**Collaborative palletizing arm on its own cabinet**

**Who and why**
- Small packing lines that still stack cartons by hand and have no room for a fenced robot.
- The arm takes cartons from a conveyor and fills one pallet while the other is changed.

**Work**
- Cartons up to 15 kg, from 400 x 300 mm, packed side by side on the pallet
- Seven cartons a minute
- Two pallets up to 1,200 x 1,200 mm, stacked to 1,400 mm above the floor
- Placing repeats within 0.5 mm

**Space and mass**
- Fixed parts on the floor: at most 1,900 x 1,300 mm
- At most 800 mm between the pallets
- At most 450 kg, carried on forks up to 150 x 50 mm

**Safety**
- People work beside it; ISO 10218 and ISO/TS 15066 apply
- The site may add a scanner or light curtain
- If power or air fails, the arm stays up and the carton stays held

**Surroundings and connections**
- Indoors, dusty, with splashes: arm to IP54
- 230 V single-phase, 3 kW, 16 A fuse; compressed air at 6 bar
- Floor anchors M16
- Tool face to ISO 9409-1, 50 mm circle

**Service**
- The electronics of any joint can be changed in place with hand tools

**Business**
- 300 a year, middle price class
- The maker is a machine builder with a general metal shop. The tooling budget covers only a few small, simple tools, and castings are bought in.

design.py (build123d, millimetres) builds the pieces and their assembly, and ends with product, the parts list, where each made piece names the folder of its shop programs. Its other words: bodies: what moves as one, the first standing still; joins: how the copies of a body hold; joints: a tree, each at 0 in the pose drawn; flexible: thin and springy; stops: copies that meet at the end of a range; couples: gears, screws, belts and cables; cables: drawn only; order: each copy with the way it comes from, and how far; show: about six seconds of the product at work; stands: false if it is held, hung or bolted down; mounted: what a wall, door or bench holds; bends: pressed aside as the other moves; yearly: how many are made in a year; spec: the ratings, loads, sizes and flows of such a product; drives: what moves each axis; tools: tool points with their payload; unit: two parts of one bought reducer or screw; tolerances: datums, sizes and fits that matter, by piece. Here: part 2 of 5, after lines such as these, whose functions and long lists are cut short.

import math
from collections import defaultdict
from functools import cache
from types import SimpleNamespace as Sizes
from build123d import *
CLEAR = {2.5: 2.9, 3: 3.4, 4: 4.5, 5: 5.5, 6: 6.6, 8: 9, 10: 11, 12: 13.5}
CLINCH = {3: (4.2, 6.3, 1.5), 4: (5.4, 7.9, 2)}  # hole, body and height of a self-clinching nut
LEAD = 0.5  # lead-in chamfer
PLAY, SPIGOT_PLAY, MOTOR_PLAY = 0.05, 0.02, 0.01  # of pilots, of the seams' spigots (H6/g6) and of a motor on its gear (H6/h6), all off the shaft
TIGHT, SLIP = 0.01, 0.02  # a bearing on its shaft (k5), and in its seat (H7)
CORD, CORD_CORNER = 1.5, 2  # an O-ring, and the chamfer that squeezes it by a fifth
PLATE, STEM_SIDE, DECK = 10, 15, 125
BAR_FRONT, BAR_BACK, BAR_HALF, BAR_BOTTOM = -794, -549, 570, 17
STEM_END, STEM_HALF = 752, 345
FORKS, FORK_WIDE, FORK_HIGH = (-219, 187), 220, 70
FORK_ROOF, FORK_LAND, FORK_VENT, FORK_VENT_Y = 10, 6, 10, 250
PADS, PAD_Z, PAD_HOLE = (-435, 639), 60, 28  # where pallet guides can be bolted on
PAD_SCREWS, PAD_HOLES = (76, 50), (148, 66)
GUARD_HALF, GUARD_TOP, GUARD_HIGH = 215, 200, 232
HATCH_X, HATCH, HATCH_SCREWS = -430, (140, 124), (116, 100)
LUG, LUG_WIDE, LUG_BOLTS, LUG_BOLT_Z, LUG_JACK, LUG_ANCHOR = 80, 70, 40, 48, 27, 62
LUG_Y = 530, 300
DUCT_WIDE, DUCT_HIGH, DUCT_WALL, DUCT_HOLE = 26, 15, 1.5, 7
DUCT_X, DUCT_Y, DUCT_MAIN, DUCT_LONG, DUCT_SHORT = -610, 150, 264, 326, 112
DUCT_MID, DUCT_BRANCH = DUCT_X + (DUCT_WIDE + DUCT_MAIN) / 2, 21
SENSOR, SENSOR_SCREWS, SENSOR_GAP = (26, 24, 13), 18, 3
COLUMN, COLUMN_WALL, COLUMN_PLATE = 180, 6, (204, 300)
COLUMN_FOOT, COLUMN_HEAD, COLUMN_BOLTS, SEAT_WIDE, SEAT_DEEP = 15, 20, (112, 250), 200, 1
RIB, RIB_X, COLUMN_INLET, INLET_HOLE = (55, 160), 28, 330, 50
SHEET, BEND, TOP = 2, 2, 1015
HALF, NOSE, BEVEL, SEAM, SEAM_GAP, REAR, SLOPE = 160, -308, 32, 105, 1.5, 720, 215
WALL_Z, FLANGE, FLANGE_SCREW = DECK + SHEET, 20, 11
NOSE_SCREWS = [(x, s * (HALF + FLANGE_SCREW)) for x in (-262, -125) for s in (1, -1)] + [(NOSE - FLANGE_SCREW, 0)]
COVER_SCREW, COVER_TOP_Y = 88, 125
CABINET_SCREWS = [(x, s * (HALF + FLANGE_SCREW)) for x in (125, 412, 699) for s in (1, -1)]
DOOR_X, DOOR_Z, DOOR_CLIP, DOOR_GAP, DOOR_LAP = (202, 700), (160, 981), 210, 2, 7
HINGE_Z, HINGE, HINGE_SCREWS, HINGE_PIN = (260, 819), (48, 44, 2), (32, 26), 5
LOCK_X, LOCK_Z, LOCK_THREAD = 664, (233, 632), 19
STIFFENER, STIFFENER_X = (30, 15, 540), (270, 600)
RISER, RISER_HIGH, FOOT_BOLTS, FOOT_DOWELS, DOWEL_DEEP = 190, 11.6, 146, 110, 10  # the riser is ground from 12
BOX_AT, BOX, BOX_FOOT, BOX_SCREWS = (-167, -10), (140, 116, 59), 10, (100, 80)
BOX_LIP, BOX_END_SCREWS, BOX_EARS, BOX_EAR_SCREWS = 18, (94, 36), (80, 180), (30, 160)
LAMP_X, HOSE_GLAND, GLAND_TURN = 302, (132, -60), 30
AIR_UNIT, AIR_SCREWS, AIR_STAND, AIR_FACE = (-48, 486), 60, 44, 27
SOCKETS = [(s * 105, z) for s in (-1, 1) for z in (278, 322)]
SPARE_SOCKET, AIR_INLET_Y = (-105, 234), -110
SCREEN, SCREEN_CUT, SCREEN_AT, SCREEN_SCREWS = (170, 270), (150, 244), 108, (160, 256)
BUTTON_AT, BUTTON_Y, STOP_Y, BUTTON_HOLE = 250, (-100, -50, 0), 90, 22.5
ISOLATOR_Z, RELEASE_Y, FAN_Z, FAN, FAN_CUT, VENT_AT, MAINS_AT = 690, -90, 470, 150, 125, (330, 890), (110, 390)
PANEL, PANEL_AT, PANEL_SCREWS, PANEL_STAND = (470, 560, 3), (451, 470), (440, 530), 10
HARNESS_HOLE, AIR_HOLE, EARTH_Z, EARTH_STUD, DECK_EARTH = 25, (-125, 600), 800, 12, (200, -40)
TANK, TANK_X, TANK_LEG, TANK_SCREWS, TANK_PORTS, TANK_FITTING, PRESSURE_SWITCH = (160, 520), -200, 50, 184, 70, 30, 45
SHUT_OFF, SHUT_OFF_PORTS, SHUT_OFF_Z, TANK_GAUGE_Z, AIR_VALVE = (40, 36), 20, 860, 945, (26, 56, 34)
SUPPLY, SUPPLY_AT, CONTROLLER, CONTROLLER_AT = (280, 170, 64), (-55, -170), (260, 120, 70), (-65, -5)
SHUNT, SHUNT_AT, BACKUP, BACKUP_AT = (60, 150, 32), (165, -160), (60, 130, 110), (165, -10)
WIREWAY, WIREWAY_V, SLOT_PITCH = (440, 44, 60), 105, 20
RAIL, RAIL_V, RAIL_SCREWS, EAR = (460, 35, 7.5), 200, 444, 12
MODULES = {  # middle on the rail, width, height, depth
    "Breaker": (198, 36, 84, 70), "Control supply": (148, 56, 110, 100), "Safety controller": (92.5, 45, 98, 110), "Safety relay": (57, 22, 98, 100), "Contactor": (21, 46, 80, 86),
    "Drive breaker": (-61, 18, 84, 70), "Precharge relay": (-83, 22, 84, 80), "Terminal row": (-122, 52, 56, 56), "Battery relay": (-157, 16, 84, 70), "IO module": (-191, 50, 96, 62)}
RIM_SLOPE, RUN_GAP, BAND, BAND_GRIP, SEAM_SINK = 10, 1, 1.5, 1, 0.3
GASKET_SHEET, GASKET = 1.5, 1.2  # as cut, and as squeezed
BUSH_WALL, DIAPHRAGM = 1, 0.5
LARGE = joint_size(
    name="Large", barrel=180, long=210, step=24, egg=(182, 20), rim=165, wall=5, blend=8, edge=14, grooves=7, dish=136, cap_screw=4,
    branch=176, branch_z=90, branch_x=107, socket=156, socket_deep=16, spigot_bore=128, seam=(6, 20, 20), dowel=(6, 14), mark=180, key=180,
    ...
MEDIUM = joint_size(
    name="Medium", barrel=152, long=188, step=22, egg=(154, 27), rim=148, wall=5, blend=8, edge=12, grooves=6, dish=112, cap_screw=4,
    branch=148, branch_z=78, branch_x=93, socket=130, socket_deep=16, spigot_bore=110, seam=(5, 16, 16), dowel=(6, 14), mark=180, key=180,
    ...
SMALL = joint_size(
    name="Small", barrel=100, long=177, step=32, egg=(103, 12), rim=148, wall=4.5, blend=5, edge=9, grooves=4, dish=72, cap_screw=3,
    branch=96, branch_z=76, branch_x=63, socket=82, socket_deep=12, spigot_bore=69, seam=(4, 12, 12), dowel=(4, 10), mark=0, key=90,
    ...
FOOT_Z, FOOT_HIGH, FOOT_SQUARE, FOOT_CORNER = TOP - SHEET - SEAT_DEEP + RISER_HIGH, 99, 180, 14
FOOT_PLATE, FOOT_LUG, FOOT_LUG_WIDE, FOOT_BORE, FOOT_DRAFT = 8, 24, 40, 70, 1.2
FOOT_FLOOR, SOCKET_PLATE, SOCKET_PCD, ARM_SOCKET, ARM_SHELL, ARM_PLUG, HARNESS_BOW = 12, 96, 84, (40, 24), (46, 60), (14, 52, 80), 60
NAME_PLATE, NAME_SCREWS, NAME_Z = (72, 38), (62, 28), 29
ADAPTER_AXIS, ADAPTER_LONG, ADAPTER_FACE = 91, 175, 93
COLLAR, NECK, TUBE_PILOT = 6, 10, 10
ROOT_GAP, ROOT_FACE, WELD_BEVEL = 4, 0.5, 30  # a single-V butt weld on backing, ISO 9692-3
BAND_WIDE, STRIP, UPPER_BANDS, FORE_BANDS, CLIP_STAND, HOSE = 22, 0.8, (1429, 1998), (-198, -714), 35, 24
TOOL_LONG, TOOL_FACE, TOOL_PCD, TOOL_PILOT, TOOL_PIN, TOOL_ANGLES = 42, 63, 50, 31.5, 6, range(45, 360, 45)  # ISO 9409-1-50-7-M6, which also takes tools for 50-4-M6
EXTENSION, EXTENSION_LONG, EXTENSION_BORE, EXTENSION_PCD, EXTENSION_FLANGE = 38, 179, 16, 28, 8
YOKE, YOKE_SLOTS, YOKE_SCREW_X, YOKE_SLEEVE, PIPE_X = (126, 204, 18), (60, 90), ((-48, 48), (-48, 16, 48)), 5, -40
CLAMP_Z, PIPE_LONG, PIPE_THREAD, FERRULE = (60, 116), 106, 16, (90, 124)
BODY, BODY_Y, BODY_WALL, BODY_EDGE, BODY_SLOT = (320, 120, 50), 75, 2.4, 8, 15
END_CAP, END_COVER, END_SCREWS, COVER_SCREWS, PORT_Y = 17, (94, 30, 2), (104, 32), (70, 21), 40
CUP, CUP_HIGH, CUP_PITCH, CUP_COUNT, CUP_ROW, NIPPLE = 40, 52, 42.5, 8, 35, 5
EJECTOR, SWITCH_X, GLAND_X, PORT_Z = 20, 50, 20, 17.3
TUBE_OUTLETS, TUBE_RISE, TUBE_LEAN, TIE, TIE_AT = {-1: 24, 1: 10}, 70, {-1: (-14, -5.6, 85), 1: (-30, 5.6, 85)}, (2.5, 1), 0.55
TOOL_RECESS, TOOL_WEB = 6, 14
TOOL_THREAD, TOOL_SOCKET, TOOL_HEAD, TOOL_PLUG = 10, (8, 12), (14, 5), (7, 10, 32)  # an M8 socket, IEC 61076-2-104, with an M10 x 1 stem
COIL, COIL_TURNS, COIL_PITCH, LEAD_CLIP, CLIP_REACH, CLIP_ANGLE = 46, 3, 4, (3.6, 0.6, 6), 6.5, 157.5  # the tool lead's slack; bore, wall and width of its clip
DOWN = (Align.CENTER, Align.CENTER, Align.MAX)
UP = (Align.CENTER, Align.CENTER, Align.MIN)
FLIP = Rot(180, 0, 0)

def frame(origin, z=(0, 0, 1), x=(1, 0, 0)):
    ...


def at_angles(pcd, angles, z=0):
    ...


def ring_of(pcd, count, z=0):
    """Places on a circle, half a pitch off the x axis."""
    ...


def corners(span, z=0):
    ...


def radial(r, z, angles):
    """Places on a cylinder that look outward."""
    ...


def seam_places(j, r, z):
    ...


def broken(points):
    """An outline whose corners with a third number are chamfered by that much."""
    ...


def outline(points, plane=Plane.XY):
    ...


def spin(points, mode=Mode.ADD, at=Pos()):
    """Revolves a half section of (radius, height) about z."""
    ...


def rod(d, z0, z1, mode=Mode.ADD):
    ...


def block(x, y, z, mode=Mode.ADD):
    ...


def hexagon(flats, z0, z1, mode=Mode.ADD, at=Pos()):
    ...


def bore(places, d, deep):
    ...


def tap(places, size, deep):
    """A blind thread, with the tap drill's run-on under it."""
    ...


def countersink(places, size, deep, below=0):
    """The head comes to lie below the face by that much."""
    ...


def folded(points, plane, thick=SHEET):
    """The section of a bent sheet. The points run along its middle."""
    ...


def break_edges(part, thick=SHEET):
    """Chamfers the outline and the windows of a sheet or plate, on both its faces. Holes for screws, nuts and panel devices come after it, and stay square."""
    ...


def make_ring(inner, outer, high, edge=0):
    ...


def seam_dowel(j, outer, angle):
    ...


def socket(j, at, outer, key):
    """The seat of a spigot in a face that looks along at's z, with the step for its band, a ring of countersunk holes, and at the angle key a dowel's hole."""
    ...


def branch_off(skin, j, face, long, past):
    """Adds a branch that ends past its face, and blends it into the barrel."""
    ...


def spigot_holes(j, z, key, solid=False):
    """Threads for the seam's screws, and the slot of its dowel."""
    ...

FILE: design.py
def lead_bush(j):
    """A sleeve, pressed flat round the three leads, that lines their slot in the motor's case."""
    with BuildPart() as part:
        with BuildSketch():
            SlotOverall(j.lead_slot, j.bush, rotation=90)
            SlotOverall(j.lead_slot - 2 * BUSH_WALL, j.bush - 2 * BUSH_WALL, rotation=90, mode=Mode.SUBTRACT)
        extrude(amount=(j.case - j.stator) / 2)
    return part.part


def harness_sleeve(j):
    """Lies between carrier and board. A tie round its neck holds the cores, so that their twist does not reach the terminals."""
    neck, hole, lip, seat = j.board.bore / 2 - 0.3, j.board.bore / 2 - 2, (j.steady[1] + SLIP) / 2 - 1.5, j.tube_top + 1.5
    with BuildPart() as part:
        spin([(hole, j.tube_top + 0.5), (lip, j.tube_top + 0.5), (lip, seat), (lip + 2, seat), (lip + 2, j.board_z), (neck, j.board_z), (neck, j.board_z + 7), (hole, j.board_z + 7)])
    return part.part


# ---------------------------------------------------------------- links
def foot_skin(stock=0, under=0):
    """A round body on a square plate with four lugs, and a pad for the name plate. A pattern has stock on top and under."""
    lug, lean = FOOT_SQUARE / 2 - FOOT_LUG_WIDE, math.tan(math.radians(FOOT_DRAFT))
    half, r, pad = FOOT_SQUARE / 2 + under * lean, LARGE.branch / 2, NAME_PLATE[0] / 2 + 4 + under * lean
    with BuildPart() as skin:
        extrude(outline([(a * half, b * half, FOOT_CORNER) for a, b in ((1, 1), (-1, 1), (-1, -1), (1, -1))], Plane.XY.offset(-under)), FOOT_LUG + stock + under, taper=FOOT_DRAFT)
        for plane in (Plane.XZ, Plane.YZ):
            extrude(outline([(-lug, FOOT_PLATE), (lug, FOOT_PLATE), (lug + 1, 2 * FOOT_LUG), (-lug - 1, 2 * FOOT_LUG)], plane), FOOT_SQUARE, both=True, mode=Mode.SUBTRACT)
        extrude(outline([(-pad, -half), (pad, -half), (pad, 16 - half), (-pad, 16 - half)], Plane.XY.offset(-under)), NAME_Z + 22 + under, taper=FOOT_DRAFT)
        spin([(0, FOOT_PLATE - 1), (r + 1.7, FOOT_PLATE - 1), (r - stock * lean, FOOT_HIGH + stock), (0, FOOT_HIGH + stock)])
    return skin.part


def foot_room(stock=0, under=0):
    r, floor = LARGE.socket / 2, FOOT_HIGH - LARGE.socket_deep
    return [(FOOT_BORE / 2 - under / 24, -under), (FOOT_BORE / 2 + 0.5, FOOT_FLOOR), (r - 12, FOOT_FLOOR), (r - 6, FOOT_FLOOR + 6), (r - 4.5, floor + stock)]


def name_plate_at():
    return frame((0, -FOOT_SQUARE / 2, 0), z=(0, -1, 0)) * Rot(-FOOT_DRAFT, 0, 0) * Pos(0, NAME_Z)


def foot_dowels(z):
    return at_angles(FOOT_DOWELS, (0, 180), z)


def make_foot():
    with BuildPart() as part:
        add(foot_skin())
        spin([(0, 0), *foot_room(), (0, FOOT_HIGH - LARGE.socket_deep)], Mode.SUBTRACT)
        socket(LARGE, Pos(0, 0, FOOT_HIGH), LARGE.branch, LARGE.mark - 90)
        bore(corners((FOOT_BOLTS, FOOT_BOLTS), FOOT_LUG), CLEAR[12], FOOT_LUG)
        for at, play in zip(foot_dowels(13), (PLAY, 0.2)):  # one dowel locates, the other clocks
            bore([at], 8 + play, 13)
        tap([name_plate_at() * at for at in corners(NAME_SCREWS)], 3, 6)
    return part.part


def make_socket_plate():
    """Holds the arm's socket on the partition, over the hole that the socket is drawn out of the column by"""
    with BuildPart() as part:
        rod(SOCKET_PLATE, 0, SHEET)
        Hole(ARM_SOCKET[0] / 2 + 0.25)
        bore(ring_of(SOCKET_PCD, 4, SHEET), CLEAR[4], SHEET)
    return part.part


def make_arm_socket():
    """It ends the arm's harness, and goes through its plate from behind. Its back shell clamps the cores"""
    (thread, neck), (flange, long) = ARM_SOCKET, ARM_SHELL
    with BuildPart() as part:
        spin([(0, -long), (15, -long, 2), (15, 15 - long), (thread / 2, 15 - long, 3), (thread / 2, -3), (flange / 2, -3), (flange / 2, 0), (thread / 2, 0), (thread / 2, neck, LEAD), (0, neck)])
    return part.part


def make_tool_socket():
    """It goes in from behind. Its lead is moulded into the side of its head"""
    (neck, long), (head, high), back = TOOL_SOCKET, TOOL_HEAD, TOOL_RECESS - TOOL_WEB
    with BuildPart() as part:
        spin([(0, back - high), (head / 2, back - high, LEAD), (head / 2, back), (TOOL_THREAD / 2, back), (TOOL_THREAD / 2, 4, LEAD), (neck / 2, 4), (neck / 2, long), (0, long)])
    return part.part


def make_lead_clip():
    """Its screw stands on the z axis, and the lead runs along y"""
    hole, wall, wide = LEAD_CLIP
    with BuildPart() as part:
        block((-CLIP_REACH, 3.5), (-wide / 2, wide / 2), (0, 2 * wall))
        with Locations(frame((-CLIP_REACH, 0, hole / 2 + wall), z=(0, 1, 0))):
            rod(hole + 2 * wall, -wide / 2, wide / 2)
            rod(hole, -wide / 2, wide / 2, Mode.SUBTRACT)
        Hole(CLEAR[3] / 2)
    return part.part


def make_plug(neck, deep, d, long):
    """Its coupling nut screws on the socket's neck, which ends at z = deep"""
    with BuildPart() as part:
        spin([(0, deep), (neck / 2, deep), (neck / 2, 0), (d / 2, 0, d / 20), (d / 2, 0.7 * long), (0.3 * d, long), (0, long)])
    return part.part


def make_name_plate():
    with BuildPart() as part:
        with BuildSketch():
            RectangleRounded(*NAME_PLATE, 2)
        extrude(amount=1)
        bore(corners(NAME_SCREWS, 1), CLEAR[3], 1)
    return part.part


def adapter_branch():
    return frame((ADAPTER_FACE, 0, -ADAPTER_AXIS), z=(1, 0, 0), x=(0, 0, 1))


def adapter_skin(past=0):
    with BuildPart() as skin:
        rod(MEDIUM.barrel, -ADAPTER_LONG, past)
        fillet(skin.edges().filter_by(GeomType.CIRCLE).sort_by(Axis.Z)[0], 8)
        for side in (1, -1):  # draft on the closed end
            split(bisect_by=Plane(Pos(0, 0, 0.1 - ADAPTER_LONG) * Rot(side * 1.2, 0, 0)), keep=Keep.TOP)
        branch_off(skin, MEDIUM, adapter_branch(), ADAPTER_FACE, past)
    return skin.part


def adapter_room(stock=0):
    j, r = MEDIUM, MEDIUM.barrel / 2 - MEDIUM.wall
    neck, floor, mouth = j.socket / 2 - 5, -j.socket_deep, j.socket / 2 - (stock or 1)
    with BuildPart() as room:
        spin([(0, -ADAPTER_LONG + 5), (r, -ADAPTER_LONG + 7, 4), (r, floor - 16), (neck, floor - 5), (neck, floor + stock), (mouth, floor + stock), (mouth, 2 * stock + 1), (0, 2 * stock + 1)])
        spin([(0, -ADAPTER_FACE), (r - 3, -ADAPTER_FACE), (r - 3, floor - 13), (neck, floor - 5), (neck, floor + stock), (mouth, floor + stock), (mouth, 2 * stock + 1), (0, 2 * stock + 1)], at=adapter_branch())
    return room.part


def make_elbow_adapter():
    with BuildPart() as part:
        add(adapter_skin())
        add(adapter_room(), mode=Mode.SUBTRACT)
        socket(MEDIUM, Pos(), MEDIUM.barrel, MEDIUM.mark + 90)
        socket(MEDIUM, adapter_branch(), MEDIUM.branch, MEDIUM.key)
    return part.part


def weld_flank(tube, z, side):
    """One flank of a butt weld's vee, from its root at z to the tube's skin."""
    outer, deep = tube[0] / 2, tube[1] - ROOT_FACE
    return [(outer - deep, z), (outer, z + side * deep * math.tan(math.radians(WELD_BEVEL)))]


def tube_flange_section(j, tube, flare):
    """From the spigot, under z = 0, over the collar and the flare to the pilot in the tube, which backs the weld. A low step sets the root gap, and melts into the root run."""
    r, outer, inner = (j.socket - SPIGOT_PLAY) / 2, tube[0] / 2, tube[0] / 2 - tube[1]
    top, hole = COLLAR + flare + NECK, min(inner - 5, j.spigot_bore / 2)
    collar = [(j.branch / 2, 0, LEAD), (j.branch / 2, COLLAR, 1.5), (outer + 4, COLLAR + flare * 0.6), (outer, COLLAR + flare)] if flare else [(outer, 0, 1.5)]
    inside = [(hole, COLLAR - 4 + flare / 2), (j.spigot_bore / 2, -2)] if flare else [(inner - 5, COLLAR + 2), (hole, 2)]
    return broken([(j.spigot_bore / 2, -j.socket_deep + 0.3, LEAD), (r, -j.socket_deep + 0.3, CORD_CORNER - 0.3), (r, 0), *collar, *weld_flank(tube, top - ROOT_GAP, -1)[::-1],
                   (inner + ROOT_FACE, top), (inner - 0.15, top), (inner - 0.15, top + TUBE_PILOT, 1), (inner - 5, top + TUBE_PILOT, 1), *inside])


def tube_flange(j, tube, flare):
    with BuildPart() as part:
        spin(tube_flange_section(j, tube, flare))
        spigot_holes(j, -j.socket_deep / 2, j.key)
    return part.part


def arm_tube_section(tube, long):
    inner = tube[0] / 2 - tube[1]
    return [(inner, 0), *weld_flank(tube, 0, 1), *weld_flank(tube, long, -1)[::-1], (inner, long)]


def arm_tube(tube, long):
    with BuildPart() as part:
        spin(arm_tube_section(tube, long))
    return part.part


def make_weld(tube):
    """The filler in the vee at a tube's end, through the whole wall and dressed flush."""
    with BuildPart() as part:
        spin(weld_flank(tube, 0, 1) + weld_flank(tube, -ROOT_GAP, -1)[::-1])
    return part.part


def make_hose_band(d):
    return make_ring(d, d + 2 * STRIP, BAND_WIDE)


def make_saddle(d):
    """The bolted lock of a hose band, toward +x."""
    with BuildPart() as part:
        block((d / 2 - 1, d / 2 + 16), (-11, 11), (-8, 8))
        with Locations(frame((d / 2 + 8, 0, 0), z=(0, 1, 0))):
            rod(6, -24, 18)
            rod(10, -20, -11)
        rod(d + 2 * STRIP, -8, 8, Mode.SUBTRACT)
        bore(radial(d / 2 + 16, 0, [0]), 5, 10)
    return part.part


def make_hose_clip():
    """Its stud points to -x; the hose runs along z."""
    stem = CLIP_STAND - 16
    with BuildPart() as part:
        rod(HOSE + 9, -7, 7)
        block((-stem, 0), (-8, 8), (-7, 7))
        block((0, HOSE / 2 + 9), (-5, 5), (-7, 7))
        with Locations(*radial(-stem, 0, [0])):
            rod(5, -8, 0)
        Hole(HOSE / 2 + 0.25)
    return part.part


# ---------------------------------------------------------------- tool
def tool_flange_section():
    j = SMALL
    r, deep, hole = j.branch / 2, j.socket_deep, TOOL_THREAD / 2 + 0.1
    return broken([
        (j.socket / 2, 0, LEAD), (r, 0, LEAD), (r, -deep - 3), (r - 3, -deep - 6), (r - 4, -deep - 6), (r - 6, -28), (36, -30), (35, -TOOL_LONG, 1),
        (TOOL_PILOT / 2, -TOOL_LONG, LEAD), (TOOL_PILOT / 2, TOOL_RECESS - TOOL_LONG), (hole, TOOL_RECESS - TOOL_LONG), (hole, TOOL_WEB - TOOL_LONG), (34, TOOL_WEB - TOOL_LONG),
        (j.socket / 2 - 4, -deep - 6), (j.socket / 2 - 4, -deep), (j.socket / 2, -deep)])


def lead_clip_at():
    return Rot(0, 0, CLIP_ANGLE) * Pos(COIL / 2 + CLIP_REACH, 0, TOOL_WEB - TOOL_LONG)


def make_tool_flange():
    with BuildPart() as part:
        spin(tool_flange_section())
        countersink(seam_places(SMALL, SMALL.branch / 2, -SMALL.socket_deep / 2), SMALL.seam[0], 8, SEAM_SINK)
        bore([seam_dowel(SMALL, SMALL.branch, SMALL.mark + 90)], SMALL.dowel_seat, 8)
        bore(at_angles(TOOL_PCD, TOOL_ANGLES, TOOL_WEB - TOOL_LONG), 6, TOOL_WEB)
        tap([lead_clip_at()], 3, 6)
        bore([at * FLIP for at in at_angles(TOOL_PCD, [0], -TOOL_LONG)], TOOL_PIN, 8)
    return part.part


def extension_section():
    r, hole, pilot = EXTENSION / 2, EXTENSION_BORE / 2, (TOOL_PILOT - PLAY) / 2
    return broken([(hole, 5, 1), (pilot, 5, LEAD), (pilot, 0), (TOOL_FACE / 2, 0, LEAD), (TOOL_FACE / 2, -EXTENSION_FLANGE, LEAD), (r, -EXTENSION_FLANGE),
                   (r, -EXTENSION_LONG - 3, LEAD), (hole, -EXTENSION_LONG - 3, 1)])


def make_extension():
    with BuildPart() as part:
        spin(extension_section())
        bore(at_angles(TOOL_PCD, TOOL_ANGLES), CLEAR[6], EXTENSION_FLANGE)
        bore(at_angles(TOOL_PCD, [0]), TOOL_PIN + 0.1, EXTENSION_FLANGE)
        tap([at * FLIP for at in ring_of(EXTENSION_PCD, 4, -EXTENSION_LONG - 3)], 5, 13)
    return part.part


def yoke_screws(row):
    """Row 0 goes into the bodies' inner slots, row 1 into their outer ones."""
    return [Pos(x, s * YOKE_SLOTS[row]) for x in YOKE_SCREW_X[row] for s in (-1, 1)]


def yoke_port():
    return frame((-YOKE[0] / 2, 0, -YOKE[2] / 2), z=(-1, 0, 0), x=(0, 0, 1))


def make_adapter_plate():
    with BuildPart() as part:
        with BuildSketch():
            RectangleRounded(*YOKE[:2], 4)
        extrude(amount=-YOKE[2])
        with BuildSketch(Plane.XY.offset(-YOKE[2])):  # lightening pockets
            with Locations((0, 53), (0, -53)):
                RectangleRounded(80, 62, 8)
            with Locations((40, 0)):
                RectangleRounded(34, 32, 8)
        extrude(amount=YOKE[2] - 5, mode=Mode.SUBTRACT)
        bore([Pos()], EXTENSION + PLAY, 3)
        bore([Pos()], EXTENSION_BORE - 2, YOKE[2])
        bore(ring_of(EXTENSION_PCD, 4), CLEAR[5], YOKE[2])
        bore(yoke_screws(0) + yoke_screws(1), CLEAR[5], YOKE[2])
        bore([Pos(PIPE_X, 0)], 10, 10)  # M10 x 1
        bore([Pos(PIPE_X, 0)], 9, 13)
        bore([yoke_port()], 10, 8)  # M10 x 1
        bore([yoke_port()], 9, 11)
        bore([yoke_port()], 6, YOKE[0] / 2 + PIPE_X)
    return part.part


def stand_pipe_section():
    """M10 x 1 below and M16 x 1.5 on top, both with thread sealant."""
    low, high = CLAMP_Z[0] - 14, CLAMP_Z[0] + 14
    return broken([(3, -8), (5, -8, 0.7), (5, 0), (8, 0, LEAD), (8, low), (HOSE / 2, low, LEAD), (HOSE / 2, high, LEAD), (8, high), (8, PIPE_LONG, 1), (3, PIPE_LONG)])


def make_stand_pipe():
    with BuildPart() as part:
        spin(stand_pipe_section())
    return part.part


def make_hose_ferrule():
    """Crimped on the hose; the upper twin clamp grips it."""
    low, high = FERRULE
    with BuildPart() as part:
        spin([(8, low), (HOSE / 2, low, 2), (HOSE / 2, high), (5, high), (5, PIPE_LONG + 1), (8, PIPE_LONG + 1)])
    return part.part


def twin_clamp_ring(wall, z0, z1, inside=0):
    with BuildPart() as part:
        for x, d in ((0, EXTENSION), (PIPE_X, HOSE)):
            with Locations((x, 0)):
                rod(d + 2 * wall, z0, z1)
        block((PIPE_X, 0), (-wall, wall), (z0, z1))
        for x, d in ((0, EXTENSION), (PIPE_X, HOSE)):
            with Locations((x, 0)):
                rod(d + 2 * inside, z0, z1, Mode.SUBTRACT)
    return part.part


def make_clamp_band():
    with BuildPart() as part:
        add(twin_clamp_ring(3.6, -2, 2, 3.6 - STRIP))
        block((-24.3, -24.3 + STRIP), (-16, 16), (-2, 2))
        for y in (-16, 12):
            block((-24.3, -24.3 + STRIP), (y, y + 4), (-13, 13))
    return part.part


def make_clamp_liner():
    with BuildPart() as part:
        add(twin_clamp_ring(3.4, -13, 13))
        add(make_clamp_band(), mode=Mode.SUBTRACT)
    return part.part


def body_section():
    """The extrusion, across y and up z from its underside: outline and hollow."""
    half, high, wall = BODY[1] / 2, BODY[2], BODY_WALL
    port_y, low, top = END_SCREWS[0] / 2, (high - END_SCREWS[1]) / 2, (high + END_SCREWS[1]) / 2
    slot = [(BODY_SLOT + dy, high - dz) for dy, dz in ((2.8, 0), (2.8, 2.4), (4.7, 2.4), (4.7, 7.6), (-4.7, 7.6), (-4.7, 2.4), (-2.8, 2.4), (-2.8, 0))]
    side = [(half, 0, 1), (half, 11), (half - 1, 11.5), (half - 1, 13), (half, 13.5), (half, 23), (half - 4, 23), (half - 4, 29), (half, 29), (half, high - BODY_EDGE),
            (half - 0.6, high - 4.9), (half - 2.3, high - 2.3), (half - 4.9, high - 0.6), (half - BODY_EDGE, high), *slot]
    hollow = [(CUP_ROW - 10, wall), (CUP_ROW - 8, 5), (CUP_ROW + 8, 5), (CUP_ROW + 9, wall), (port_y - 5, wall), (port_y - 5, low + 5, 3), (half - 3.2, low + 5),
              (half - 3.2, 20.6), (half - 6.4, 20.6), (half - 6.4, 31.4), (half - wall, 31.4), (half - wall, top - 5), (port_y - 5, top - 5, 3), (port_y - 5, high - wall),
              (BODY_SLOT + 7, high - wall), (BODY_SLOT + 7, high - 10), (BODY_SLOT - 7, high - 10), (BODY_SLOT - 7, high - wall)]
    return [broken(half_line + [(-p[0], *p[1:]) for p in half_line[::-1]]) for half_line in (side, hollow)]


def cup_places():
    return [Pos((k - (CUP_COUNT - 1) / 2) * CUP_PITCH, s * CUP_ROW) * FLIP for s in (-1, 1) for k in range(CUP_COUNT)]


def body_end(side):
    """The middle of an end of the extrusion, looking out of it."""
    return frame((side * BODY[0] / 2, 0, BODY[2] / 2), z=(side, 0, 0), x=(0, side, 0))


def side_port(x):
    """In the wall that faces the other body."""
    return frame((x, BODY[1] / 2, PORT_Z), z=(0, 1, 0))


def make_gripper_body():
    skin, hollow = body_section()
    with BuildPart() as part:
        extrude(outline(skin, Plane.YZ), BODY[0] / 2, both=True)
        extrude(outline(hollow, Plane.YZ), BODY[0] / 2, both=True, mode=Mode.SUBTRACT)
        bore(cup_places(), 10, 5.5)  # M10 x 1
        for side in (1, -1):
            tap([body_end(side) * at for at in corners(END_SCREWS)], 4, 11)
        bore([side_port(SWITCH_X)], 5, 3.6)
        bore([side_port(GLAND_X)], 6, 3.6)
    return part.part


def end_sketch():
    with BuildSketch() as sketch:
        RectangleRounded(BODY[1] + 2, BODY[2] + 2, 3)
    return sketch.sketch


def end_ports():
    return [frame((s * PORT_Y, BODY[2] / 2 + 1, END_CAP / 2), z=(0, 1, 0)) for s in (1, -1)]

def cover_screws_at(z):
    """The middle pair keeps the cover down against 6 bar"""
    return corners(COVER_SCREWS, z) + [Pos(0, s * COVER_SCREWS[1] / 2, z) for s in (1, -1)]


def channel():
    with BuildSketch() as sketch:
        SlotOverall(2 * PORT_Y + 8, 10)
    return sketch.sketch


def make_outlet_cap():
    """The ejector blows into a channel under the felt"""
    with BuildPart() as part:
        extrude(end_sketch(), END_CAP)
        extrude(Pos(0, 0, END_CAP) * channel(), -11, mode=Mode.SUBTRACT)
        bore([FLIP], EJECTOR - 4, 5)
        bore([FLIP], 9.5, 10)
        bore(corners(END_SCREWS, END_CAP), CLEAR[4], END_CAP)
        bore(corners(END_SCREWS, END_CAP), 8, 3)
        tap(cover_screws_at(END_CAP), 3, 8.5)
    return part.part


def make_inlet_cap():
    """Air comes in at a port on top, and reaches the ejector by the channel under the cover."""
    with BuildPart() as part:
        add(make_outlet_cap())
        bore(end_ports(), 8, 7)  # M8 x 1
        bore(end_ports(), 7, 9.5)
        bore(end_ports(), 5, BODY[2] / 2 + 1)
    return part.part


def make_end_gasket():
    with BuildPart() as part:
        with BuildSketch():
            RectangleRounded(BODY[1], BODY[2], 3)
            Circle(EJECTOR / 2 + 0.5, mode=Mode.SUBTRACT)
        extrude(amount=GASKET_SHEET)
        bore(corners(END_SCREWS, GASKET_SHEET), CLEAR[4], GASKET_SHEET)
    return part.part


def end_cover(thick, window=False):
    with BuildPart() as part:
        with BuildSketch():
            RectangleRounded(*END_COVER[:2], 4)
            if window:  # lets the exhaust out through the felt
                add(channel(), mode=Mode.SUBTRACT)
        extrude(amount=thick)
        bore(cover_screws_at(thick), CLEAR[3], thick)
    return part.part


def make_ejector():
    """A cartridge with its valves and its exhaust tube, from cap to cap"""
    r, half = EJECTOR / 2, BODY[0] / 2 + GASKET
    with BuildPart() as part:
        spin([(3, -half - 4.5), (r - 2, -half - 4.5, LEAD), (r - 2, -half), (r, -half), (r, half), (r - 2, half), (r - 2, half + 4.5, LEAD), (5, half + 4.5), (5, -half + 70), (1.5, -half + 20), (3, -half + 10)])
        bore(radial(r + 1, -half + 50, [0]) + radial(r + 1, -half + 80, [0]), 6, r + 1)
    return part.part


def make_nipple():
    """Its barb catches behind the cup's neck."""
    with BuildPart() as part:
        spin([(2, -5), (5, -5, LEAD), (5, 0), (6.5, 0), (6.5, 2), (4.15, 2), (4.15, NIPPLE + 12), (5.5, NIPPLE + 12), (3.8, NIPPLE + 15), (2, NIPPLE + 15)])
    return part.part


def make_cup():
    r, folds = CUP / 2, (18, 33)
    skin = [(10, 0, 1.5), (10, 10)] + [p for z in folds for p in ((r, z - 1), (r, z + 1), (r - 7, z + 7.5))] + [(r, CUP_HIGH - 1.5), (r, CUP_HIGH)]
    inside = [(r - 1.5, CUP_HIGH)] + [p for z in folds[::-1] for p in ((r - 9, z + 7.5), (r - 3, z))] + [(8, 12), (4, 12), (4, 0)]
    with BuildPart() as part:
        spin(skin + inside)
    return part.part


def make_push_fitting(thread):
    with BuildPart() as part:
        rod(thread, -6, 0)
        hexagon(12, 0, 5)
        rod(12, 5, 18)
        Hole(2.5)
        bore([Pos(0, 0, 18)], 8.2, 10)
    return part.part


def make_twin_elbow():
    """A banjo stud along z, with two outlets toward +x."""
    with BuildPart() as part:
        rod(10, -7, 0)
        rod(15, 0, 32)
        with Locations(*radial(0, 10, [0]), *radial(0, 24, [0])):
            rod(13, 0, 24)
        bore([Pos(0, 0, 28)], 6, 35)
        bore(radial(24, 10, [0]) + radial(24, 24, [0]), 5, 24)
        bore(radial(24, 10, [0]) + radial(24, 24, [0]), 8.2, 10)
    return part.part


def tube_rise(s, share):
    """A place, from the adapter plate, on the leaning stretch of the clear tube to the near (-1) or the far (1) body."""
    return (yoke_port() * Pos(TUBE_RISE, 0, TUBE_OUTLETS[s])).position + Vector(TUBE_LEAN[s]) * share


def make_tube_tie():
    """Drawn tight round the two clear tubes, where they meet."""
    wide, thick = TIE
    long = (tube_rise(1, TIE_AT) - tube_rise(-1, TIE_AT)).length + 8
    with BuildPart() as part:
        with BuildSketch():
            SlotOverall(long + 2 * thick, 8 + 2 * thick)
            SlotOverall(long, 8, mode=Mode.SUBTRACT)
        extrude(amount=wide / 2, both=True)
        block((long / 2 + thick / 2, long / 2 + 5), (-2, 2), (-2.3, 2.3))
    return part.part


def make_vacuum_switch():
    with BuildPart() as part:
        rod(5, -3.5, 0)
        rod(12, 0, 22)
    return part.part


def make_slot_nut():
    with BuildPart() as part:
        Box(14, 9, 4, align=DOWN)
        Hole(2.5)
    return part.part


# ---------------------------------------------------------------- base
def plate(points, thick, holes=(), deburred=False):
    """A flat piece on z = 0; holes are (places, diameter)."""
    with BuildPart() as part:
        extrude(outline(points), thick)
        if deburred:
            break_edges(part, thick)
        for places, d in holes:
            bore([Pos(0, 0, thick) * at for at in places], d, thick)
    return part.part


def oblong(x0, x1, y0, y1):
    return [(x0, y0), (x1, y0), (x1, y1), (x0, y1)]


def spots(points):
    return [Pos(*p) for p in points]


def column_bolts(z=0):
    return corners(COLUMN_BOLTS, z) + [Pos(0, s * COLUMN_BOLTS[1] / 2, z) for s in (1, -1)]


def cover_screws():
    return [(a * COVER_SCREW, b * (HALF + FLANGE_SCREW)) for a in (1, -1) for b in (1, -1)]


def sensor_places():
    """On the deck, each looking along its y into a pallet's bay: those on the crossbar at the pallet's end, those on the stem at its side."""
    bar = DUCT_Y - DUCT_WIDE / 2 + DUCT_LONG + SENSOR_GAP + SENSOR[0] / 2
    stem = DUCT_Y + DUCT_WIDE / 2 + DUCT_SHORT + SENSOR_GAP + SENSOR[1] / 2
    return [at for s in (-1, 1) for at in (Pos(DUCT_X, s * bar) * Rot(0, 0, -90), Pos(DUCT_MID + DUCT_BRANCH, s * stem) * Rot(0, 0, 90 - s * 90))]


def sensor_screws(z=0):
    return [Pos(s * SENSOR_SCREWS / 2, 0, z) for s in (1, -1)]


def tank_screws(z=0):
    return at_angles(TANK_SCREWS, (90, 270), z)


def make_deck():
    """The top edges of both decks are ground round by hand, and drawn only broken"""
    with BuildPart() as part:
        with BuildSketch():
            add(outline(oblong(BAR_BACK, STEM_END, -STEM_HALF, STEM_HALF)))
            with Locations((HATCH_X, 0)):
                RectangleRounded(HATCH[0] + 3, HATCH[1] + 3, 13.5, mode=Mode.SUBTRACT)
        extrude(amount=-PLATE)
        break_edges(part, PLATE)
        bore(column_bolts(), 10, PLATE)
        bore([Pos(*DECK_EARTH)] + [Pos(TANK_X, 0) * at for at in tank_screws()], 6, PLATE)
        bore(spots(NOSE_SCREWS + CABINET_SCREWS + cover_screws()), 5, PLATE)
        bore([at * screw for at in sensor_places()[1::2] for screw in sensor_screws()], 3, PLATE)
    return part.part


def make_crossbar_deck():
    """Its seam with the stem's deck is butt welded."""
    return plate(oblong(BAR_FRONT, BAR_BACK, -BAR_HALF, BAR_HALF), PLATE, [([at * screw for at in sensor_places()[::2] for screw in sensor_screws()], 3)], deburred=True)


def make_stem_side():
    high, bottom = DECK - PLATE, []
    for x in FORKS:
        bottom += [(x - FORK_WIDE / 2, 0), (x - FORK_WIDE / 2, FORK_HIGH), (x + FORK_WIDE / 2, FORK_HIGH), (x + FORK_WIDE / 2, 0)]
    pads = [Pos(x, PAD_Z, STEM_SIDE) for x in PADS]
    with BuildPart() as part:
        extrude(outline([(BAR_BACK, 0), *bottom, (STEM_END, 0), (STEM_END, high), (BAR_BACK, high)]), STEM_SIDE)
        bore(pads, PAD_HOLE, STEM_SIDE)
        break_edges(part, STEM_SIDE)
        bore([p * c for p in pads for c in corners(PAD_SCREWS)], CLEAR[8], STEM_SIDE)
        bore([p * c for p in pads for c in corners(PAD_HOLES)], 8, STEM_SIDE)
    return part.part


def lug_threads(y):
    return [Pos(s * y + k * LUG_BOLTS / 2, LUG_BOLT_Z) for s in (1, -1) for k in (1, -1)]


def make_cross_wall():
    return plate(oblong(STEM_SIDE - STEM_HALF, STEM_HALF - STEM_SIDE, 0, DECK - PLATE), PLATE)


def make_fork_roof():
    """Closes a vented box with the deck where a fork opening weakens the sides. It lies above the opening by a land for its fillet weld"""
    vents = [Pos(0, s * FORK_VENT_Y) for s in (1, -1)]
    return plate(oblong(-FORK_WIDE / 2, FORK_WIDE / 2, STEM_SIDE - STEM_HALF, STEM_HALF - STEM_SIDE), FORK_ROOF, [(vents, FORK_VENT)])


def make_end_wall():
    return plate(oblong(STEM_SIDE - STEM_HALF, STEM_HALF - STEM_SIDE, 0, DECK - PLATE), PLATE, [(lug_threads(LUG_Y[1]), 10)])


def make_crossbar_front():
    return plate(oblong(-BAR_HALF, BAR_HALF, BAR_BOTTOM, DECK - PLATE), PLATE, [(lug_threads(LUG_Y[0]), 10)], deburred=True)


def make_crossbar_back():
    return plate(oblong(PLATE - BAR_HALF, BAR_HALF - PLATE, BAR_BOTTOM, DECK - PLATE), PLATE, deburred=True)


def make_crossbar_end():
    return plate(oblong(BAR_FRONT + PLATE, BAR_BACK, BAR_BOTTOM, DECK - PLATE), PLATE, deburred=True)


def make_guard():
    return plate([(-GUARD_HALF, 0), (GUARD_HALF, 0), (GUARD_TOP, GUARD_HIGH, 8), (-GUARD_TOP, GUARD_HIGH, 8)], PLATE, deburred=True)


def make_hatch_frame():
    with BuildPart() as part:
        with BuildSketch():
            Rectangle(HATCH[0] + 24, HATCH[1] + 24)
            RectangleRounded(HATCH[0] - 44, HATCH[1] - 44, 6, mode=Mode.SUBTRACT)
        extrude(amount=PLATE)
        bore(corners(HATCH_SCREWS, PLATE), 5, PLATE)
    return part.part


def make_hatch():
    with BuildPart() as part:
        with BuildSketch():
            RectangleRounded(*HATCH, 12)
        extrude(amount=PLATE)
        countersink(corners(HATCH_SCREWS, PLATE), 5, PLATE)
    return part.part


def make_backing_plate():
    """Takes the screws of a pallet guide"""
    return plate(oblong(-52, 52, -38, 38), PLATE, [(corners(PAD_SCREWS), 8)])


def lug_bolts(x):
    return [frame((x, k * LUG_BOLTS / 2, LUG_BOLT_Z), z=(1, 0, 0), x=(0, 1, 0)) for k in (1, -1)]


def make_anchor_lug():
    with BuildPart() as part:
        extrude(outline([(0, 0), (LUG, 0), (LUG, PLATE), (PLATE, PLATE), (PLATE, LUG), (0, LUG)], Plane.XZ), LUG_WIDE / 2, both=True)
        bore(lug_bolts(PLATE), CLEAR[10], PLATE)
        bore([Pos(LUG_JACK, 0, PLATE)], 10, PLATE)
        bore([Pos(LUG_ANCHOR, 0, PLATE)], 18, PLATE)  # M16 anchor
    return part.part


def duct_section(less=0):
    half, top = DUCT_WIDE / 2 - less, DUCT_HIGH - less
    return broken([(-half, less), (half, less), (half, top, 4.5 - less / 2), (-half, top, 4.5 - less / 2)])


def duct(long, windows=()):
    """Along x; the windows are in its +y wall."""
    with BuildPart() as part:
        extrude(outline(duct_section(), Plane.YZ), long / 2, both=True)
        extrude(outline(duct_section(DUCT_WALL), Plane.YZ), long / 2, both=True, mode=Mode.SUBTRACT)
        for x in windows:
            bore([frame((x, DUCT_WIDE / 2, 6), z=(0, 1, 0))], DUCT_HOLE, 2)
    return part.part


def make_pallet_sensor():
    with BuildPart() as part:
        Box(*SENSOR, align=UP)
        chamfer(part.edges().group_by(Axis.Z)[-1].filter_by(Axis.X), 4)
        bore(sensor_screws(SENSOR[2]), CLEAR[3], SENSOR[2])
        bore(sensor_screws(SENSOR[2]), 6, 3)
        bore([frame((0, SENSOR[1] / 2, 5), z=(0, 1, 0))], 7, 0.5)  # its lens
    return part.part


# ---------------------------------------------------------------- column
COLUMN_TOP = TOP - SHEET
COLUMN_LONG = COLUMN_TOP - COLUMN_HEAD - DECK - COLUMN_FOOT


def column_plate():
    return oblong(-COLUMN_PLATE[0] / 2, COLUMN_PLATE[0] / 2, -COLUMN_PLATE[1] / 2, COLUMN_PLATE[1] / 2)


def make_column_foot():
    return plate(column_plate(), COLUMN_FOOT, [(column_bolts(), CLEAR[10]), ([Pos()], FOOT_BORE)])


def cover_top_screws():
    return corners((2 * COVER_SCREW, 2 * COVER_TOP_Y))


def make_column_head():
    """The arm's seat is faced, and reamed for the foot's dowels, after welding."""
    with BuildPart() as part:
        add(plate(column_plate(), COLUMN_HEAD, [(corners((FOOT_BOLTS, FOOT_BOLTS)), 12), (cover_top_screws(), 5), ([Pos()], FOOT_BORE)]))
        with Locations((0, 0, COLUMN_HEAD)):
            Box(COLUMN_PLATE[0], SEAT_WIDE, SEAT_DEEP, align=DOWN, mode=Mode.SUBTRACT)
        bore(foot_dowels(COLUMN_HEAD - SEAT_DEEP), 8, DOWEL_DEEP)
    return part.part


def make_column_tube():
    with BuildPart() as part:
        with BuildSketch():
            RectangleRounded(COLUMN, COLUMN, 2 * COLUMN_WALL)
            RectangleRounded(COLUMN - 2 * COLUMN_WALL, COLUMN - 2 * COLUMN_WALL, COLUMN_WALL, mode=Mode.SUBTRACT)
        extrude(amount=COLUMN_LONG)
        bore(radial(COLUMN / 2, COLUMN_INLET - DECK - COLUMN_FOOT, [0]), INLET_HOLE, COLUMN_WALL)
    return part.part


def make_column_rib():
    return plate([(0, 0, 8), (RIB[0], 0), (RIB[0], 15), (15, RIB[1]), (0, RIB[1])], PLATE)


def make_riser_plate():
    half = RISER / 2
    return plate(oblong(-half, half, -half, half), RISER_HIGH, [(corners((FOOT_BOLTS, FOOT_BOLTS)), CLEAR[12]), (foot_dowels(0), 8.2), ([Pos()], FOOT_BORE)])


# ---------------------------------------------------------------- cabinet
SLANT = frame((REAR - SLOPE, 0, TOP), z=(1, 0, 1), x=(1, 0, -1))  # x runs down the slope
REAR_WALL = frame((REAR, 0, 0), z=(1, 0, 0), x=(0, 1, 0))
NOSE_WALL = frame((NOSE, 0, 0), z=(-1, 0, 0), x=(0, -1, 0))
NEAR_WALL = frame((0, -HALF, 0), z=(0, -1, 0))
HOSE_GLAND_AT = Pos(*HOSE_GLAND, TOP) * Rot(0, 0, GLAND_TURN)
INLET_AT = frame((SEAM + SEAM_GAP / 2 + SHEET, 0, COLUMN_INLET), z=(1, 0, 0), x=(0, 1, 0))
SHUT_OFF_AT, TANK_GAUGE_AT, DRAIN_AT = (frame((TANK_X, HALF, z), z=(0, 1, 0), x=(-1, 0, 0)) for z in (SHUT_OFF_Z, TANK_GAUGE_Z, DECK + TANK_LEG / 2))


def on_nose(y, z):
    return NOSE_WALL * Pos(-y, z)


def nose_line(out=0):
    """The nose's outline seen from above, moved outward by out."""
    half, tip, turn = HALF + out, NOSE - out, BEVEL + out * (2 - math.sqrt(2))
    back = -SEAM - SEAM_GAP / 2
    return [(back, -half), (tip + turn, -half), (tip, turn - half), (tip, half - turn), (tip + turn, half), (back, half)]


def air_unit_screws():
    return [on_nose(AIR_UNIT[0] + s * AIR_SCREWS / 2, AIR_UNIT[1] + 36) for s in (1, -1)]


def make_nose_cover():
    with BuildPart() as part:
        extrude(folded(nose_line(-SHEET / 2), Plane.XY.offset(WALL_Z)), TOP - SHEET - WALL_Z)
        break_edges(part)
        bore([on_nose(*p) for p in (*SOCKETS, SPARE_SOCKET)], 12.5, SHEET)
        bore([on_nose(AIR_INLET_Y, AIR_UNIT[1])], 16.5, SHEET)
        bore([TANK_GAUGE_AT, DRAIN_AT], 16.5, SHEET)
        bore([SHUT_OFF_AT], SHUT_OFF[0] + 0.5, SHEET)
        bore(air_unit_screws(), CLINCH[4][0], SHEET)
    return part.part


def box_screws(z=0):
    """Four inside the box, and two in each ear of its bracket."""
    return [Pos(*BOX_AT) * at for at in corners(BOX_SCREWS, z) + corners(BOX_EAR_SCREWS, z)]


def make_nose_lid():
    return plate(nose_line(), SHEET, [(box_screws(), CLINCH[4][0]), ([Pos(*BOX_AT)], HARNESS_HOLE)], deburred=True)


def make_nose_foot():
    with BuildPart() as part:
        extrude(outline(nose_line(FLANGE) + nose_line(-12)[::-1]), SHEET)
        fillet([part.edges().filter_by(Axis.Z).sort_by_distance(at)[0] for at in nose_line(FLANGE)[1:-1]], 2 * FLANGE)
        break_edges(part)
        bore([Pos(x, y, SHEET) for x, y in NOSE_SCREWS], CLEAR[5] + 1, SHEET)
    return part.part


def make_column_cover():
    wall, half = -HALF + SHEET / 2, SEAM - SEAM_GAP / 2
    line = [(-HALF - FLANGE, DECK + SHEET / 2), (wall, DECK + SHEET / 2), (wall, TOP - SHEET / 2), (-RISER / 2 - 1, TOP - SHEET / 2)]
    with BuildPart() as part:
        extrude(folded(line, Plane.YZ), half, both=True)
        break_edges(part)
        bore([Pos(x, y, WALL_Z) for x, y in cover_screws() if y < 0], CLEAR[5] + 1, SHEET)
        bore([Pos(0, 0, TOP) * at for at in cover_top_screws() if at.position.Y < 0], CLEAR[5] + 1, SHEET)
    return part.part


def side_line():
    return [(SEAM + SEAM_GAP / 2, WALL_Z), (REAR, WALL_Z), (REAR, TOP - SLOPE), (REAR - SLOPE, TOP), (SEAM + SEAM_GAP / 2, TOP)]


def door_line(out=0):
    (x0, x1), (z0, z1), clip = DOOR_X, DOOR_Z, DOOR_CLIP + out * (2 - math.sqrt(2))
    return [(x0 - out, z0 - out), (x1 + out, z0 - out), (x1 + out, z1 + out, clip), (x0 - out, z1 + out)]


def hinge_places():
    return [Pos(DOOR_X[0] - DOOR_GAP / 2, z) for z in HINGE_Z]


def leaf_screws(side, z=0):
    return [Pos(side * HINGE_SCREWS[0] / 2, k * HINGE_SCREWS[1] / 2, z) for k in (1, -1)]


def make_door_wall():
    with BuildPart() as part:
        extrude(outline(side_line()), -SHEET)
        extrude(outline(door_line(DOOR_GAP)), -SHEET, mode=Mode.SUBTRACT)
        break_edges(part)
        bore([at * screw for at in hinge_places() for screw in leaf_screws(-1)], CLINCH[4][0], SHEET)
    return part.part


def door_frame(outer, inner, thick):
    """A frame that follows the door's edge"""
    with BuildPart() as part:
        extrude(outline(door_line(outer)), -thick)
        extrude(outline(door_line(inner)), -thick, mode=Mode.SUBTRACT)
    return part.part


def make_door_packer():
    """Sets the stop back, to make room for the seal."""
    return door_frame(DOOR_GAP + DOOR_LAP, DOOR_GAP, SHEET)


def make_door_stop():
    with BuildPart() as part:
        add(door_frame(DOOR_GAP + DOOR_LAP, -DOOR_LAP, SHEET))
        break_edges(part)
    return part.part


def make_door_seal():
    """The door squeezes it by a third, which takes up the paint and the welded frame's errors."""
    return door_frame(-0.5, 0.5 - DOOR_LAP, 1.5 * SHEET)


def make_door():
    with BuildPart() as part:
        extrude(outline(door_line()), -SHEET)
        break_edges(part)
        bore([at * screw for at in hinge_places() for screw in leaf_screws(1)], CLINCH[4][0], SHEET)
        bore([Pos(LOCK_X, z) for z in LOCK_Z], LOCK_THREAD + 0.3, SHEET)
    return part.part


def make_door_stiffener():
    wide, high, long = STIFFENER
    legs = [(-wide / 2 + SHEET / 2, -high), (-wide / 2 + SHEET / 2, -SHEET / 2), (wide / 2 - SHEET / 2, -SHEET / 2), (wide / 2 - SHEET / 2, -high)]
    with BuildPart() as part:
        extrude(folded(legs, Plane.XZ), long / 2, both=True)
    return part.part


def panel_screws(z=0):
    return corners(PANEL_SCREWS, z)


def vent_screws(z=0):
    return corners((FAN - 14, FAN - 14), z)


def make_far_wall():
    with BuildPart() as part:
        extrude(outline(side_line()), -SHEET)
        with Locations(VENT_AT):
            Box(FAN_CUT, FAN_CUT, SHEET, align=DOWN, mode=Mode.SUBTRACT)
        break_edges(part)
        bore([Pos(*VENT_AT) * at for at in vent_screws()], CLINCH[4][0], SHEET)
        bore([Pos(*PANEL_AT) * at for at in panel_screws()], 7.1, SHEET)
    return part.part


def button_places():
    return [SLANT * Pos(BUTTON_AT, y) for y in (*BUTTON_Y, STOP_Y)]


def roof_screws():
    return [SLANT * Pos(SCREEN_AT, 0) * at for at in corners(SCREEN_SCREWS)] + [REAR_WALL * Pos(0, FAN_Z) * at for at in vent_screws()]


def make_cabinet_roof():
    """Top, slope and rear wall in one."""
    inward, skew = SHEET / 2, SHEET / 2 * (math.sqrt(2) - 1)
    line = [(SEAM + SEAM_GAP / 2, TOP - inward), (REAR - SLOPE - skew, TOP - inward), (REAR - inward, TOP - SLOPE - skew), (REAR - inward, WALL_Z)]
    with BuildPart() as part:
        extrude(folded(line, Plane.XZ), HALF - SHEET, both=True)
        with Locations(SLANT * Pos(SCREEN_AT, 0)):
            Box(*SCREEN_CUT, SHEET, align=DOWN, mode=Mode.SUBTRACT)
        with Locations(REAR_WALL * Pos(0, FAN_Z)):
            Box(FAN_CUT, FAN_CUT, SHEET, align=DOWN, mode=Mode.SUBTRACT)
        break_edges(part)
        bore(roof_screws(), CLINCH[4][0], SHEET)
        bore([*button_places(), REAR_WALL * Pos(0, ISOLATOR_Z), REAR_WALL * Pos(RELEASE_Y, ISOLATOR_Z), REAR_WALL * Pos(*MAINS_AT), Pos(LAMP_X, 0, TOP), Pos(*HOSE_GLAND, TOP)], BUTTON_HOLE, SHEET)
    return part.part


def make_partition():
    inlet = Pos(0, COLUMN_INLET)
    return plate(oblong(SHEET - HALF, HALF - SHEET, WALL_Z, TOP - SHEET), SHEET, [
        ([Pos(*AIR_HOLE), Pos(-AIR_HOLE[0], AIR_HOLE[1])], HARNESS_HOLE), ([inlet], INLET_HOLE), ([inlet * at for at in ring_of(SOCKET_PCD, 4)], CLINCH[4][0])])


def make_cabinet_foot():
    front, half = SEAM + SEAM_GAP / 2, HALF + FLANGE
    with BuildPart() as part:
        extrude(outline([(front, -half), (REAR + FLANGE, -half, 5), (REAR + FLANGE, half, 5), (front, half)]), SHEET)
        block((front + 14, REAR - 12), (12 - HALF, HALF - 12), (0, SHEET), Mode.SUBTRACT)
        break_edges(part)
        bore([Pos(x, y, SHEET) for x, y in CABINET_SCREWS], CLEAR[5] + 1, SHEET)
    return part.part


def hinge_leaf(side):
    """The pin runs along y, HINGE_PIN over the sheet."""
    wide, high, thick = HINGE
    knuckles = [(-high / 2, -high / 6 - 0.1), (high / 6 + 0.1, high / 2)] if side < 0 else [(-high / 6, high / 6)]
    with BuildPart() as part:
        block((side * 5, side * wide / 2), (-high / 2, high / 2), (0, thick))
        fillet(part.edges().filter_by(Axis.Z).group_by(Axis.X)[-(side > 0)], 3)
        for y in knuckles:
            block((side * 1.5, side * 6), y, (0, 4))
        with Locations(frame((0, 0, HINGE_PIN), z=(0, 1, 0))):
            for y in knuckles:
                rod(9, *y)
            if side < 0:
                rod(5, -high / 2, high / 2)
            else:
                rod(5.1, -high / 2, high / 2, Mode.SUBTRACT)
        bore(leaf_screws(side, thick), CLEAR[4], thick)
    return part.part


def make_lock_body():
    with BuildPart() as part:
        spin([(6.05, -14), (LOCK_THREAD / 2, -14), (LOCK_THREAD / 2, 0), (12, 0), (12, 4, 2), (7.55, 4), (7.55, 1), (6.05, 1)])
    return part.part


def make_lock_barrel():
    with BuildPart() as part:
        spin([(0, -14.1), (6, -14.1), (6, 1.05), (7.5, 1.05), (7.5, 4), (0, 4)])
        block((-3.5, 3.5), (-3.5, 3.5), (-16.8, -14))
        block((-1, 1), (-5, 5), (0, 4), Mode.SUBTRACT)
        bore([Pos(0, 0, -16.8) * FLIP], 4, 9)
    return part.part


def make_lock_cam():
    """Cranked, with ramps round its tip, which draw the door onto its seal."""
    tip, ramp = -3 * SHEET, 1.8
    with BuildPart() as part:
        extrude(outline([(-9, -14.1), (18, -14.1), (26, tip), (35, tip), (40, tip - ramp), (40, tip - 3), (27.5, tip - 3), (19.5, -17.1), (-9, -17.1)], Plane.XZ), 8, both=True)
        extrude(outline([(-8, -18), (8, -18), (8, tip - ramp), (3, tip), (-3, tip), (-8, tip - ramp)], Plane.YZ), 45, both=True, mode=Mode.INTERSECT)
        block((-3.55, 3.55), (-3.55, 3.55), (-16.9, -14), Mode.SUBTRACT)
        Hole(2.25)
    return part.part


def box_lid_screws(below=0):
    """In the four corners of each end."""
    return [frame((s * BOX[0] / 2, 0, BOX[2] / 2 - 1), z=(s, 0, 0), x=(0, 1, 0)) * at for s in (1, -1) for at in corners(BOX_END_SCREWS, -below)]


def box_socket():
    return frame((-BOX[0] / 2, 0, 32), z=(-1, 0, 0), x=(0, 1, 0))


def make_box_bracket():
    with BuildPart() as part:
        with BuildSketch():
            RectangleRounded(BOX_SCREWS[0] + 16, BOX_SCREWS[1] + 16, 5)
            RectangleRounded(*BOX_EARS, 5)
        extrude(amount=SHEET)
        break_edges(part)
        bore(corners(BOX_SCREWS, SHEET) + corners(BOX_EAR_SCREWS, SHEET), CLEAR[4] + 0.3, SHEET)
        bore([Pos(0, 0, SHEET)], HARNESS_HOLE + 7, SHEET)  # clears the tray's grommet
    return part.part


def make_box_tray():
    """The floor and the two ends."""
    x, mid = BOX[0] / 2 - SHEET / 2, SHEET / 2
    with BuildPart() as part:
        extrude(folded([(-x, BOX[2]), (-x, mid), (x, mid), (x, BOX[2])], Plane.XZ), BOX[1] / 2, both=True)
        bore(corners(BOX_SCREWS, SHEET), CLEAR[4], SHEET)
        bore([Pos(0, 0, SHEET)], HARNESS_HOLE, SHEET)
        bore(box_lid_screws(), CLEAR[3] + 0.6, SHEET)
        bore([box_socket()], BUTTON_HOLE, SHEET)
    return part.part


def make_box_lid():
    """The top and the two long sides, whose lips lie behind the tray's ends."""
    x, y, top, relief = BOX[0] / 2 - 1.5 * SHEET, BOX[1] / 2 - SHEET / 2, BOX[2] - SHEET / 2, SHEET + BEND + 1
    end, lip = x + SHEET / 2, BOX[1] / 2 - BOX_LIP
    with BuildPart() as part:
        extrude(folded([(-y, SHEET + 0.5), (-y, top), (y, top), (y, SHEET + 0.5)], Plane.YZ), end - relief, both=True)
        block((-end, end), (relief - BOX[1] / 2, BOX[1] / 2 - relief), (BOX[2] - SHEET, BOX[2]))
        for s in (1, -1):
            extrude(folded([(-x, s * lip), (-x, s * y), (x, s * y), (x, s * lip)], Plane.XY.offset(relief)), BOX[2] - 2 * relief)
        bore(box_lid_screws(SHEET), CLINCH[3][0], SHEET)
    return part.part


# ---------------------------------------------------------------- electrics and air: bought units
def ears(size, z=0):
    return [Pos(a * (size[0] / 2 + EAR / 2), b * (size[1] / 2 - 15), z) for a, b in ((1, 1), (-1, -1), (1, -1), (-1, 1))][:4 if size[0] > 100 else 2]


def strip_screws(v, span, z=0):
    return [Pos(s * span / 2, v, z) for s in (1, -1)]


def unit_screws():
    units = ((SUPPLY, SUPPLY_AT), (CONTROLLER, CONTROLLER_AT), (SHUNT, SHUNT_AT), (BACKUP, BACKUP_AT))
    return [Pos(*at) * ear for size, at in units for ear in ears(size)] + strip_screws(RAIL_V, RAIL_SCREWS) + strip_screws(WIREWAY_V, WIREWAY[0] - 40)


def make_mounting_plate():
    return plate(oblong(-PANEL[0] / 2, PANEL[0] / 2, -PANEL[1] / 2, PANEL[1] / 2), PANEL[2], [(panel_screws(), CLEAR[5] + 1), (unit_screws(), CLINCH[4][0])])


def make_unit(size, slots=0):
    """A cased unit with ears for its screws"""
    with BuildPart() as part:
        Box(*size, align=UP)
        Box(size[0] + 2 * EAR, size[1], 2, align=UP)
        if slots:
            with Locations((0, 0, size[2])), GridLocations(size[0] / (slots + 2), 0, slots, 1):
                Box(3, size[1] / 2, 2, align=DOWN, mode=Mode.SUBTRACT)
        bore(ears(size, 2), CLEAR[4], 2)
    return part.part


def make_rail():  # EN 60715, 35 x 7.5
    half, high = RAIL[1] / 2, RAIL[2]
    side = [(13.5, 0), (13.5, high - 1), (half, high - 1), (half, high), (12.5, high), (12.5, 1)]
    with BuildPart() as part:
        extrude(outline(side + [(-y, z) for y, z in side[::-1]], Plane.YZ), RAIL[0] / 2, both=True)
        bore(strip_screws(0, RAIL_SCREWS, 1), CLEAR[4], 1)
    return part.part


def make_module(name):
    """It snaps on the rail's lips"""
    _, wide, high, deep = MODULES[name]
    lip, back = RAIL[1] / 2, RAIL[2]
    side = [(lip, back), (lip, back - 1), (lip - 0.6, back - 1), (lip, back - 3.5), (high / 2, back - 3.5), (high / 2, 0.7 * deep), (22, 0.7 * deep), (22, deep)]
    with BuildPart() as part:
        extrude(outline(side + [(-y, z) for y, z in side[::-1]], Plane.YZ), wide / 2, both=True)
    return part.part


def make_wireway():
    long, wide, high = WIREWAY
    with BuildPart() as part:
        Box(long, wide, high, align=UP)
        block((-long, long), (2 - wide / 2, wide / 2 - 2), (2, high), Mode.SUBTRACT)
        with Locations((0, 0, 12)), GridLocations(SLOT_PITCH, 0, long // SLOT_PITCH - 1, 1):
            Box(12, wide, high, align=UP, mode=Mode.SUBTRACT)
        bore(strip_screws(0, long - 40, 2), CLEAR[4], 2)
    return part.part


def make_panel_device(thread, behind, front, hole=0):
    """A device with a threaded neck for a panel hole; front is its half section over the panel."""
    with BuildPart() as part:
        spin([(hole / 2, -behind), (thread / 2, -behind, LEAD), (thread / 2, 0), *front, (hole / 2, front[-1][1])])
    return part.part


def make_sensor_socket():
    with BuildPart() as part:
        add(make_panel_device(12, 14, [(9, 0), (9, 6, 1), (6, 6), (6, 18), (5, 18), (5, 32)]))
    return part.part


def make_lamp():
    with BuildPart() as part:
        add(make_panel_device(22, 20, [(22, 0), (22, 30, 1)]))
    return part.part


def make_lamp_dome():
    with BuildPart() as part:
        rod(41, 30, 56)
        fillet(part.edges().group_by(Axis.Z)[-1], 17)
    return part.part


def make_isolator():
    with BuildPart() as part:
        add(make_panel_device(22, 45, [(11, 0), (11, 1)]))
        block((-32, 32), (-32, 32), (0, 8))
        rod(46, 8, 16)
        block((-6, 6), (-26, 26), (16, 32))
    return part.part


def make_box_socket():
    with BuildPart() as part:
        add(make_panel_device(22, 14, [(11, 0), (11, 1)]))
        block((-22, 22), (-15, 15), (0, 22))
        block((-19, 19), (-12, 12), (10, 22), Mode.SUBTRACT)
    return part.part


HOSE_ELBOW = 34  # height of its mouth

def make_hose_gland():
    """A bulkhead elbow that swivels after the hose, which is crimped in toward +x."""
    with BuildPart() as part:
        rod(22, -12, 0)
        rod(26, 0, HOSE_ELBOW)
        with Locations((0, 0, HOSE_ELBOW)):
            Sphere(13.6)
        with Locations(*radial(0, HOSE_ELBOW, [0])):
            rod(26.6, 0, 26)
            rod(HOSE + 0.4, 12, 26, Mode.SUBTRACT)
            rod(10, -4, 12, Mode.SUBTRACT)
        rod(6.5, -12, HOSE_ELBOW + 2, Mode.SUBTRACT)
        rod(8.2, -12, 4, Mode.SUBTRACT)
    return part.part


def make_screen():
    with BuildPart() as part:
        with BuildSketch():
            RectangleRounded(SCREEN[0] + 4, SCREEN[1], 5)
        extrude(amount=6)
        Box(SCREEN_CUT[0] - 2, SCREEN_CUT[1] - 2, 34, align=DOWN)
        block((-68, 68), (-110, 110), (5.5, 6), Mode.SUBTRACT)
        bore(corners(SCREEN_SCREWS, 6), CLEAR[4], 6)
    return part.part
